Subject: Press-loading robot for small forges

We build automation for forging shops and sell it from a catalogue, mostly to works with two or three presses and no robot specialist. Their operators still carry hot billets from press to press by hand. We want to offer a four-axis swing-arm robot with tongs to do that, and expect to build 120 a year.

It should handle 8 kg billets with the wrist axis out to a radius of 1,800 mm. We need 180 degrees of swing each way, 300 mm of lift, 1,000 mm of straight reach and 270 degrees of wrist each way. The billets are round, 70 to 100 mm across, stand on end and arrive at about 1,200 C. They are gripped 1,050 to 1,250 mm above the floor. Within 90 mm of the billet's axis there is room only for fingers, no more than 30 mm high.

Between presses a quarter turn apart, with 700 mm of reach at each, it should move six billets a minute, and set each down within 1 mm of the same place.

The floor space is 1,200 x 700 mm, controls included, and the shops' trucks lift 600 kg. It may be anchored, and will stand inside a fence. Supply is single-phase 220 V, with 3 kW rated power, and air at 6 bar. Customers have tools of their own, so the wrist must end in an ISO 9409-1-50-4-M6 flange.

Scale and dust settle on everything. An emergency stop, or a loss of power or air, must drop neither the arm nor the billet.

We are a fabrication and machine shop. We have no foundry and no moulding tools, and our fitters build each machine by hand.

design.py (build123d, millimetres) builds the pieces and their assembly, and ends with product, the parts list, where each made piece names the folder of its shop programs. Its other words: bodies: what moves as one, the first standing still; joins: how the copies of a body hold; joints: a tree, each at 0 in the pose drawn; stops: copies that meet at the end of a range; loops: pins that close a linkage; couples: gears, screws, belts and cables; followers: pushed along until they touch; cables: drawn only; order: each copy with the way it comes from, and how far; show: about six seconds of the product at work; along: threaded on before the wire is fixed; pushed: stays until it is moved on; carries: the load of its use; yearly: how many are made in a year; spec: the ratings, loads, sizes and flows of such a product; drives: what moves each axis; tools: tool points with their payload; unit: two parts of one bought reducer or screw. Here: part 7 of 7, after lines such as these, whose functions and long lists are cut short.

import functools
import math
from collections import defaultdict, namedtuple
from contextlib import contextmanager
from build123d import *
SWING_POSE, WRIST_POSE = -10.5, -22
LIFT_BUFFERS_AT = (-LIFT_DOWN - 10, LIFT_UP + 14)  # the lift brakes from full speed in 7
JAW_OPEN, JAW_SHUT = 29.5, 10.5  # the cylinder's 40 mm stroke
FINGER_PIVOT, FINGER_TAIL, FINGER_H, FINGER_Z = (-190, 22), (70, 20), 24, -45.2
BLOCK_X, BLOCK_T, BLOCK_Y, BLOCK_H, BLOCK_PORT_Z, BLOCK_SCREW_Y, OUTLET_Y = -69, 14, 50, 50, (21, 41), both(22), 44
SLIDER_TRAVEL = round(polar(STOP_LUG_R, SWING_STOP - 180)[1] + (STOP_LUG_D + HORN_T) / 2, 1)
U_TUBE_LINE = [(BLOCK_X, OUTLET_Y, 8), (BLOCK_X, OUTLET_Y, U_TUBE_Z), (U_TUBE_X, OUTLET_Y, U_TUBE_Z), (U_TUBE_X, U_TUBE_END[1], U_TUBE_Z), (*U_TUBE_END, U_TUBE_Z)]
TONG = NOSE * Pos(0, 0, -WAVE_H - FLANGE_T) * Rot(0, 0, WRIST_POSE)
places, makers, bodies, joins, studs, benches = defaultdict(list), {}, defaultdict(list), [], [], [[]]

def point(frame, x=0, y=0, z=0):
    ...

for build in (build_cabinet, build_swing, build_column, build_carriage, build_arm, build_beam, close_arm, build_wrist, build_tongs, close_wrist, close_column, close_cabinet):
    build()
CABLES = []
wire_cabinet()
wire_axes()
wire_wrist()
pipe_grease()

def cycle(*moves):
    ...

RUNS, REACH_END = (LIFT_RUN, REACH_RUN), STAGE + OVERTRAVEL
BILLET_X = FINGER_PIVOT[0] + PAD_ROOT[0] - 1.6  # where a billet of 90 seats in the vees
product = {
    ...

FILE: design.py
    "drives": [
        {"joint": "swing", "by": ["Swing motor-1", "Swing rotor-1"], "rated": 300, "peak": 700, "speed": 150, "brake": True},  # 3.18 N m x 119 x 0.8
        {"joint": "lift", "by": ["Lift motor-1", "Lift rotor-1"], "rated": 1800, "peak": 5400, "speed": 500, "brake": True},  # 3.18 N m on a lead of 10, x 0.9
        {"joint": "reach", "by": ["Reach motor-1", "Reach rotor-1"], "rated": 890, "peak": 2680, "speed": 750, "brake": True},  # 2.39 N m x 10 on R24, x 0.9: 445 N and 1,500 mm/s at the beam
        # 0.64 N m x 100 x 0.7, and the reducer's peak. Tongs and billet are 3.4 kg m out of balance: 42 N m in a full swing, 86 in the reach's quick stop; the brake holds 130.
        {"joint": "wrist", "by": ["Wrist motor-1", "Wrist rotor-1"], "rated": 44, "peak": 107, "speed": 360, "brake": True},
        {"joint": "grip", "by": ["Air cylinder-1", "Piston-1"], "rated": 1170, "peak": 1170, "speed": 150},  # 6 bar: 480 N a jaw and more on billets of 63 to 120; the vees go from 57 to 131
    ],
    "tools": [{"on": "Tool flange-1", "at": point(TONG, BILLET_X, 0, FINGER_Z), "payload_kg": 8}],
    "stops": [
        {"joint": "lift", "at": LIFT_BUFFERS_AT[0], "between": ["Saddle-1", "Buffer-1"]},
        {"joint": "lift", "at": LIFT_BUFFERS_AT[1], "between": ["Nut bracket-1", "Buffer-3"]},
        {"joint": "reach", "at": -REACH_END, "between": ["Reach striker-1", "Absorber plunger-1"]},
        {"joint": "reach", "at": REACH_END, "between": ["Reach striker-2", "Absorber plunger-2"]},
        {"joint": "stop slider", "at": -SLIDER_TRAVEL, "between": ["Stop slider-1", "Swing plunger-1"]},
        {"joint": "stop slider", "at": SLIDER_TRAVEL, "between": ["Stop slider-1", "Swing plunger-2"]},
        {"joint": "grip", "at": -JAW_OPEN, "between": ["Piston-1", "Air cylinder-1"]},
        {"joint": "grip", "at": JAW_SHUT, "between": ["Piston-1", "Air cylinder-1"]},
    ],
    # Rails: 220 V 50 Hz, 20 A, on 4 mm2 (9 mm) from the mains inlet through isolator, C20 breaker, filter and two contactors in series to the branch fuses;
    #   10 A and 1.5 mm2 (8 mm) to each 1 kW drive, 4 A and 0.75 mm2 (6 mm) to the wrist drive; ahead of the contactors, 4 A and 0.75 mm2 to the power supply and the drives' control supplies.
    #   24 V 5 A from the power supply to controller (0.5 A), safety relay and contactor coils (0.6 A), fan (0.2 A) and relay board (2.9 A, fused at 4 A); air at 6 bar through the lockable exhaust valve and the regulator.
    # Pressure switch: controller, 3.5 mm, with its supply. Below 4 bar the controller starts no pick, and puts down the billet that the pilot checks still hold.
    # Swing, lift and reach motors: a 1 kW drive each (18 A peak), power on 4 x 1.5 mm2 (8 mm), encoder on 6 mm. Wrist motor: the 200 W drive (5.8 A peak), 4 x 0.5 mm2 (6 mm), encoder on 6 mm.
    # Braking resistors: swing and lift drives, 5 mm. Drives to controller: EtherCAT, 5 mm. Swing home switch: controller. Swing limit switch: safety relay.
    # Brakes of swing and reach (0.5 A each), lift screw (0.75 A), 5 mm, and wrist (0.3 A), 4 mm: relays K1 to K4 of the board, each pulled in by its own drive's isolated 24 V brake output, 3 mm, and fed from a safe output.
    #   The lift's relay also needs the belt switch. The controller reads each brake's line back; a welded contact or a drive's alarm trips the safety relay, which cuts the feed.
    # Brake release: the key selector, 6 mm, stops the drives, 4 mm, and chooses one brake; the release button, 4 mm, opens it through its relay's break contact. The lift then sinks on its drive's dynamic brake.
    # Beacon (K8), lift switches and belt switch: the column's distributor (4 leads), 6 mm.
    # Valve coils (K5, K6), pump and cooler's fan (K7), flow switch, cooler's thermostat, reach switches, wrist home switch and, through the union's slip ring, the cylinder's reed switches: the carriage's distributor (7 leads), 7 mm.
    # Press socket: six interface relays to the controller, 7 mm; for each of two presses "ram at top" in, and "arm clear" and "start stroke" out.
    # Pendant socket: data to the controller, 6 mm; its stop button and enabling switch to the safety relay, 5 mm.
    # Safety relay: stop button, pendant's stop button, enabling switch, the fence's gate and stop buttons (gate socket) and mode switch, 5 mm, have two inputs each; reset button, 4 mm, brake selector, swing limit,
    #   drives' alarms, controller and the contactors' mirror contacts one each. Automatic needs the gate shut and a reset. Teach needs the enabling switch held, and limits the drives to 250 mm/s at the billet.
    # Stop, category 1: at once each drive gets a quick stop, 5 mm (the swing stands after 0.4 s and 30 deg, the reach after 22 mm a stage), and the valve's coils lose their feed;
    #   after 0.5 s the four brakes close, and after 0.6 s safe torque goes off and both contactors open. A power cut closes the brakes at once.
    # Earth, 4 mm2, on 16 of the block's 20 ways: from the inlet, and on to backplate, drives, panels, heat sinks, doors, base, deck, column, carriage and beam; each motor has its own earth core.
    "cables": CABLES,
    "order": benches[0],
    "show": cycle(
        (1.0, {"grip": -JAW_OPEN, "reach": 180, "wrist": -WRIST_POSE, "lift": -100}),
        (0.4, {"grip": -7}),
        (1.1, {"lift": 150, "reach": -180}),
        (1.2, {"swing": -100, "wrist": 122}),
        (1.1, {"reach": 180, "wrist": -WRIST_POSE, "lift": -60}),
        (0.3, {"grip": -JAW_OPEN}),
        (1.2, {"reach": 0, "lift": 0, "swing": 0, "wrist": 0, "grip": 0}),
    ),
    "carries": [{"on": ["Jaw pad-1", "Jaw pad-2"], "newtons": 80}],
    # It stands on its feet, and runs anchored to the floor inside a fence with an interlocked gate; anchors and fence are left off
    "spec": {"grams": 450000, "volts": 220, "watts": 3000, "mates": [["Tool flange-1", "PCD 50"]],
             "flows": [{"of": "water", "bar": 2, "in": point(TONG, BLOCK_X, 0, 8), "out": point(TONG, U_TUBE_LINE[-1][0] - 2, *U_TUBE_LINE[-1][1:]), "bore": 2}]},
}
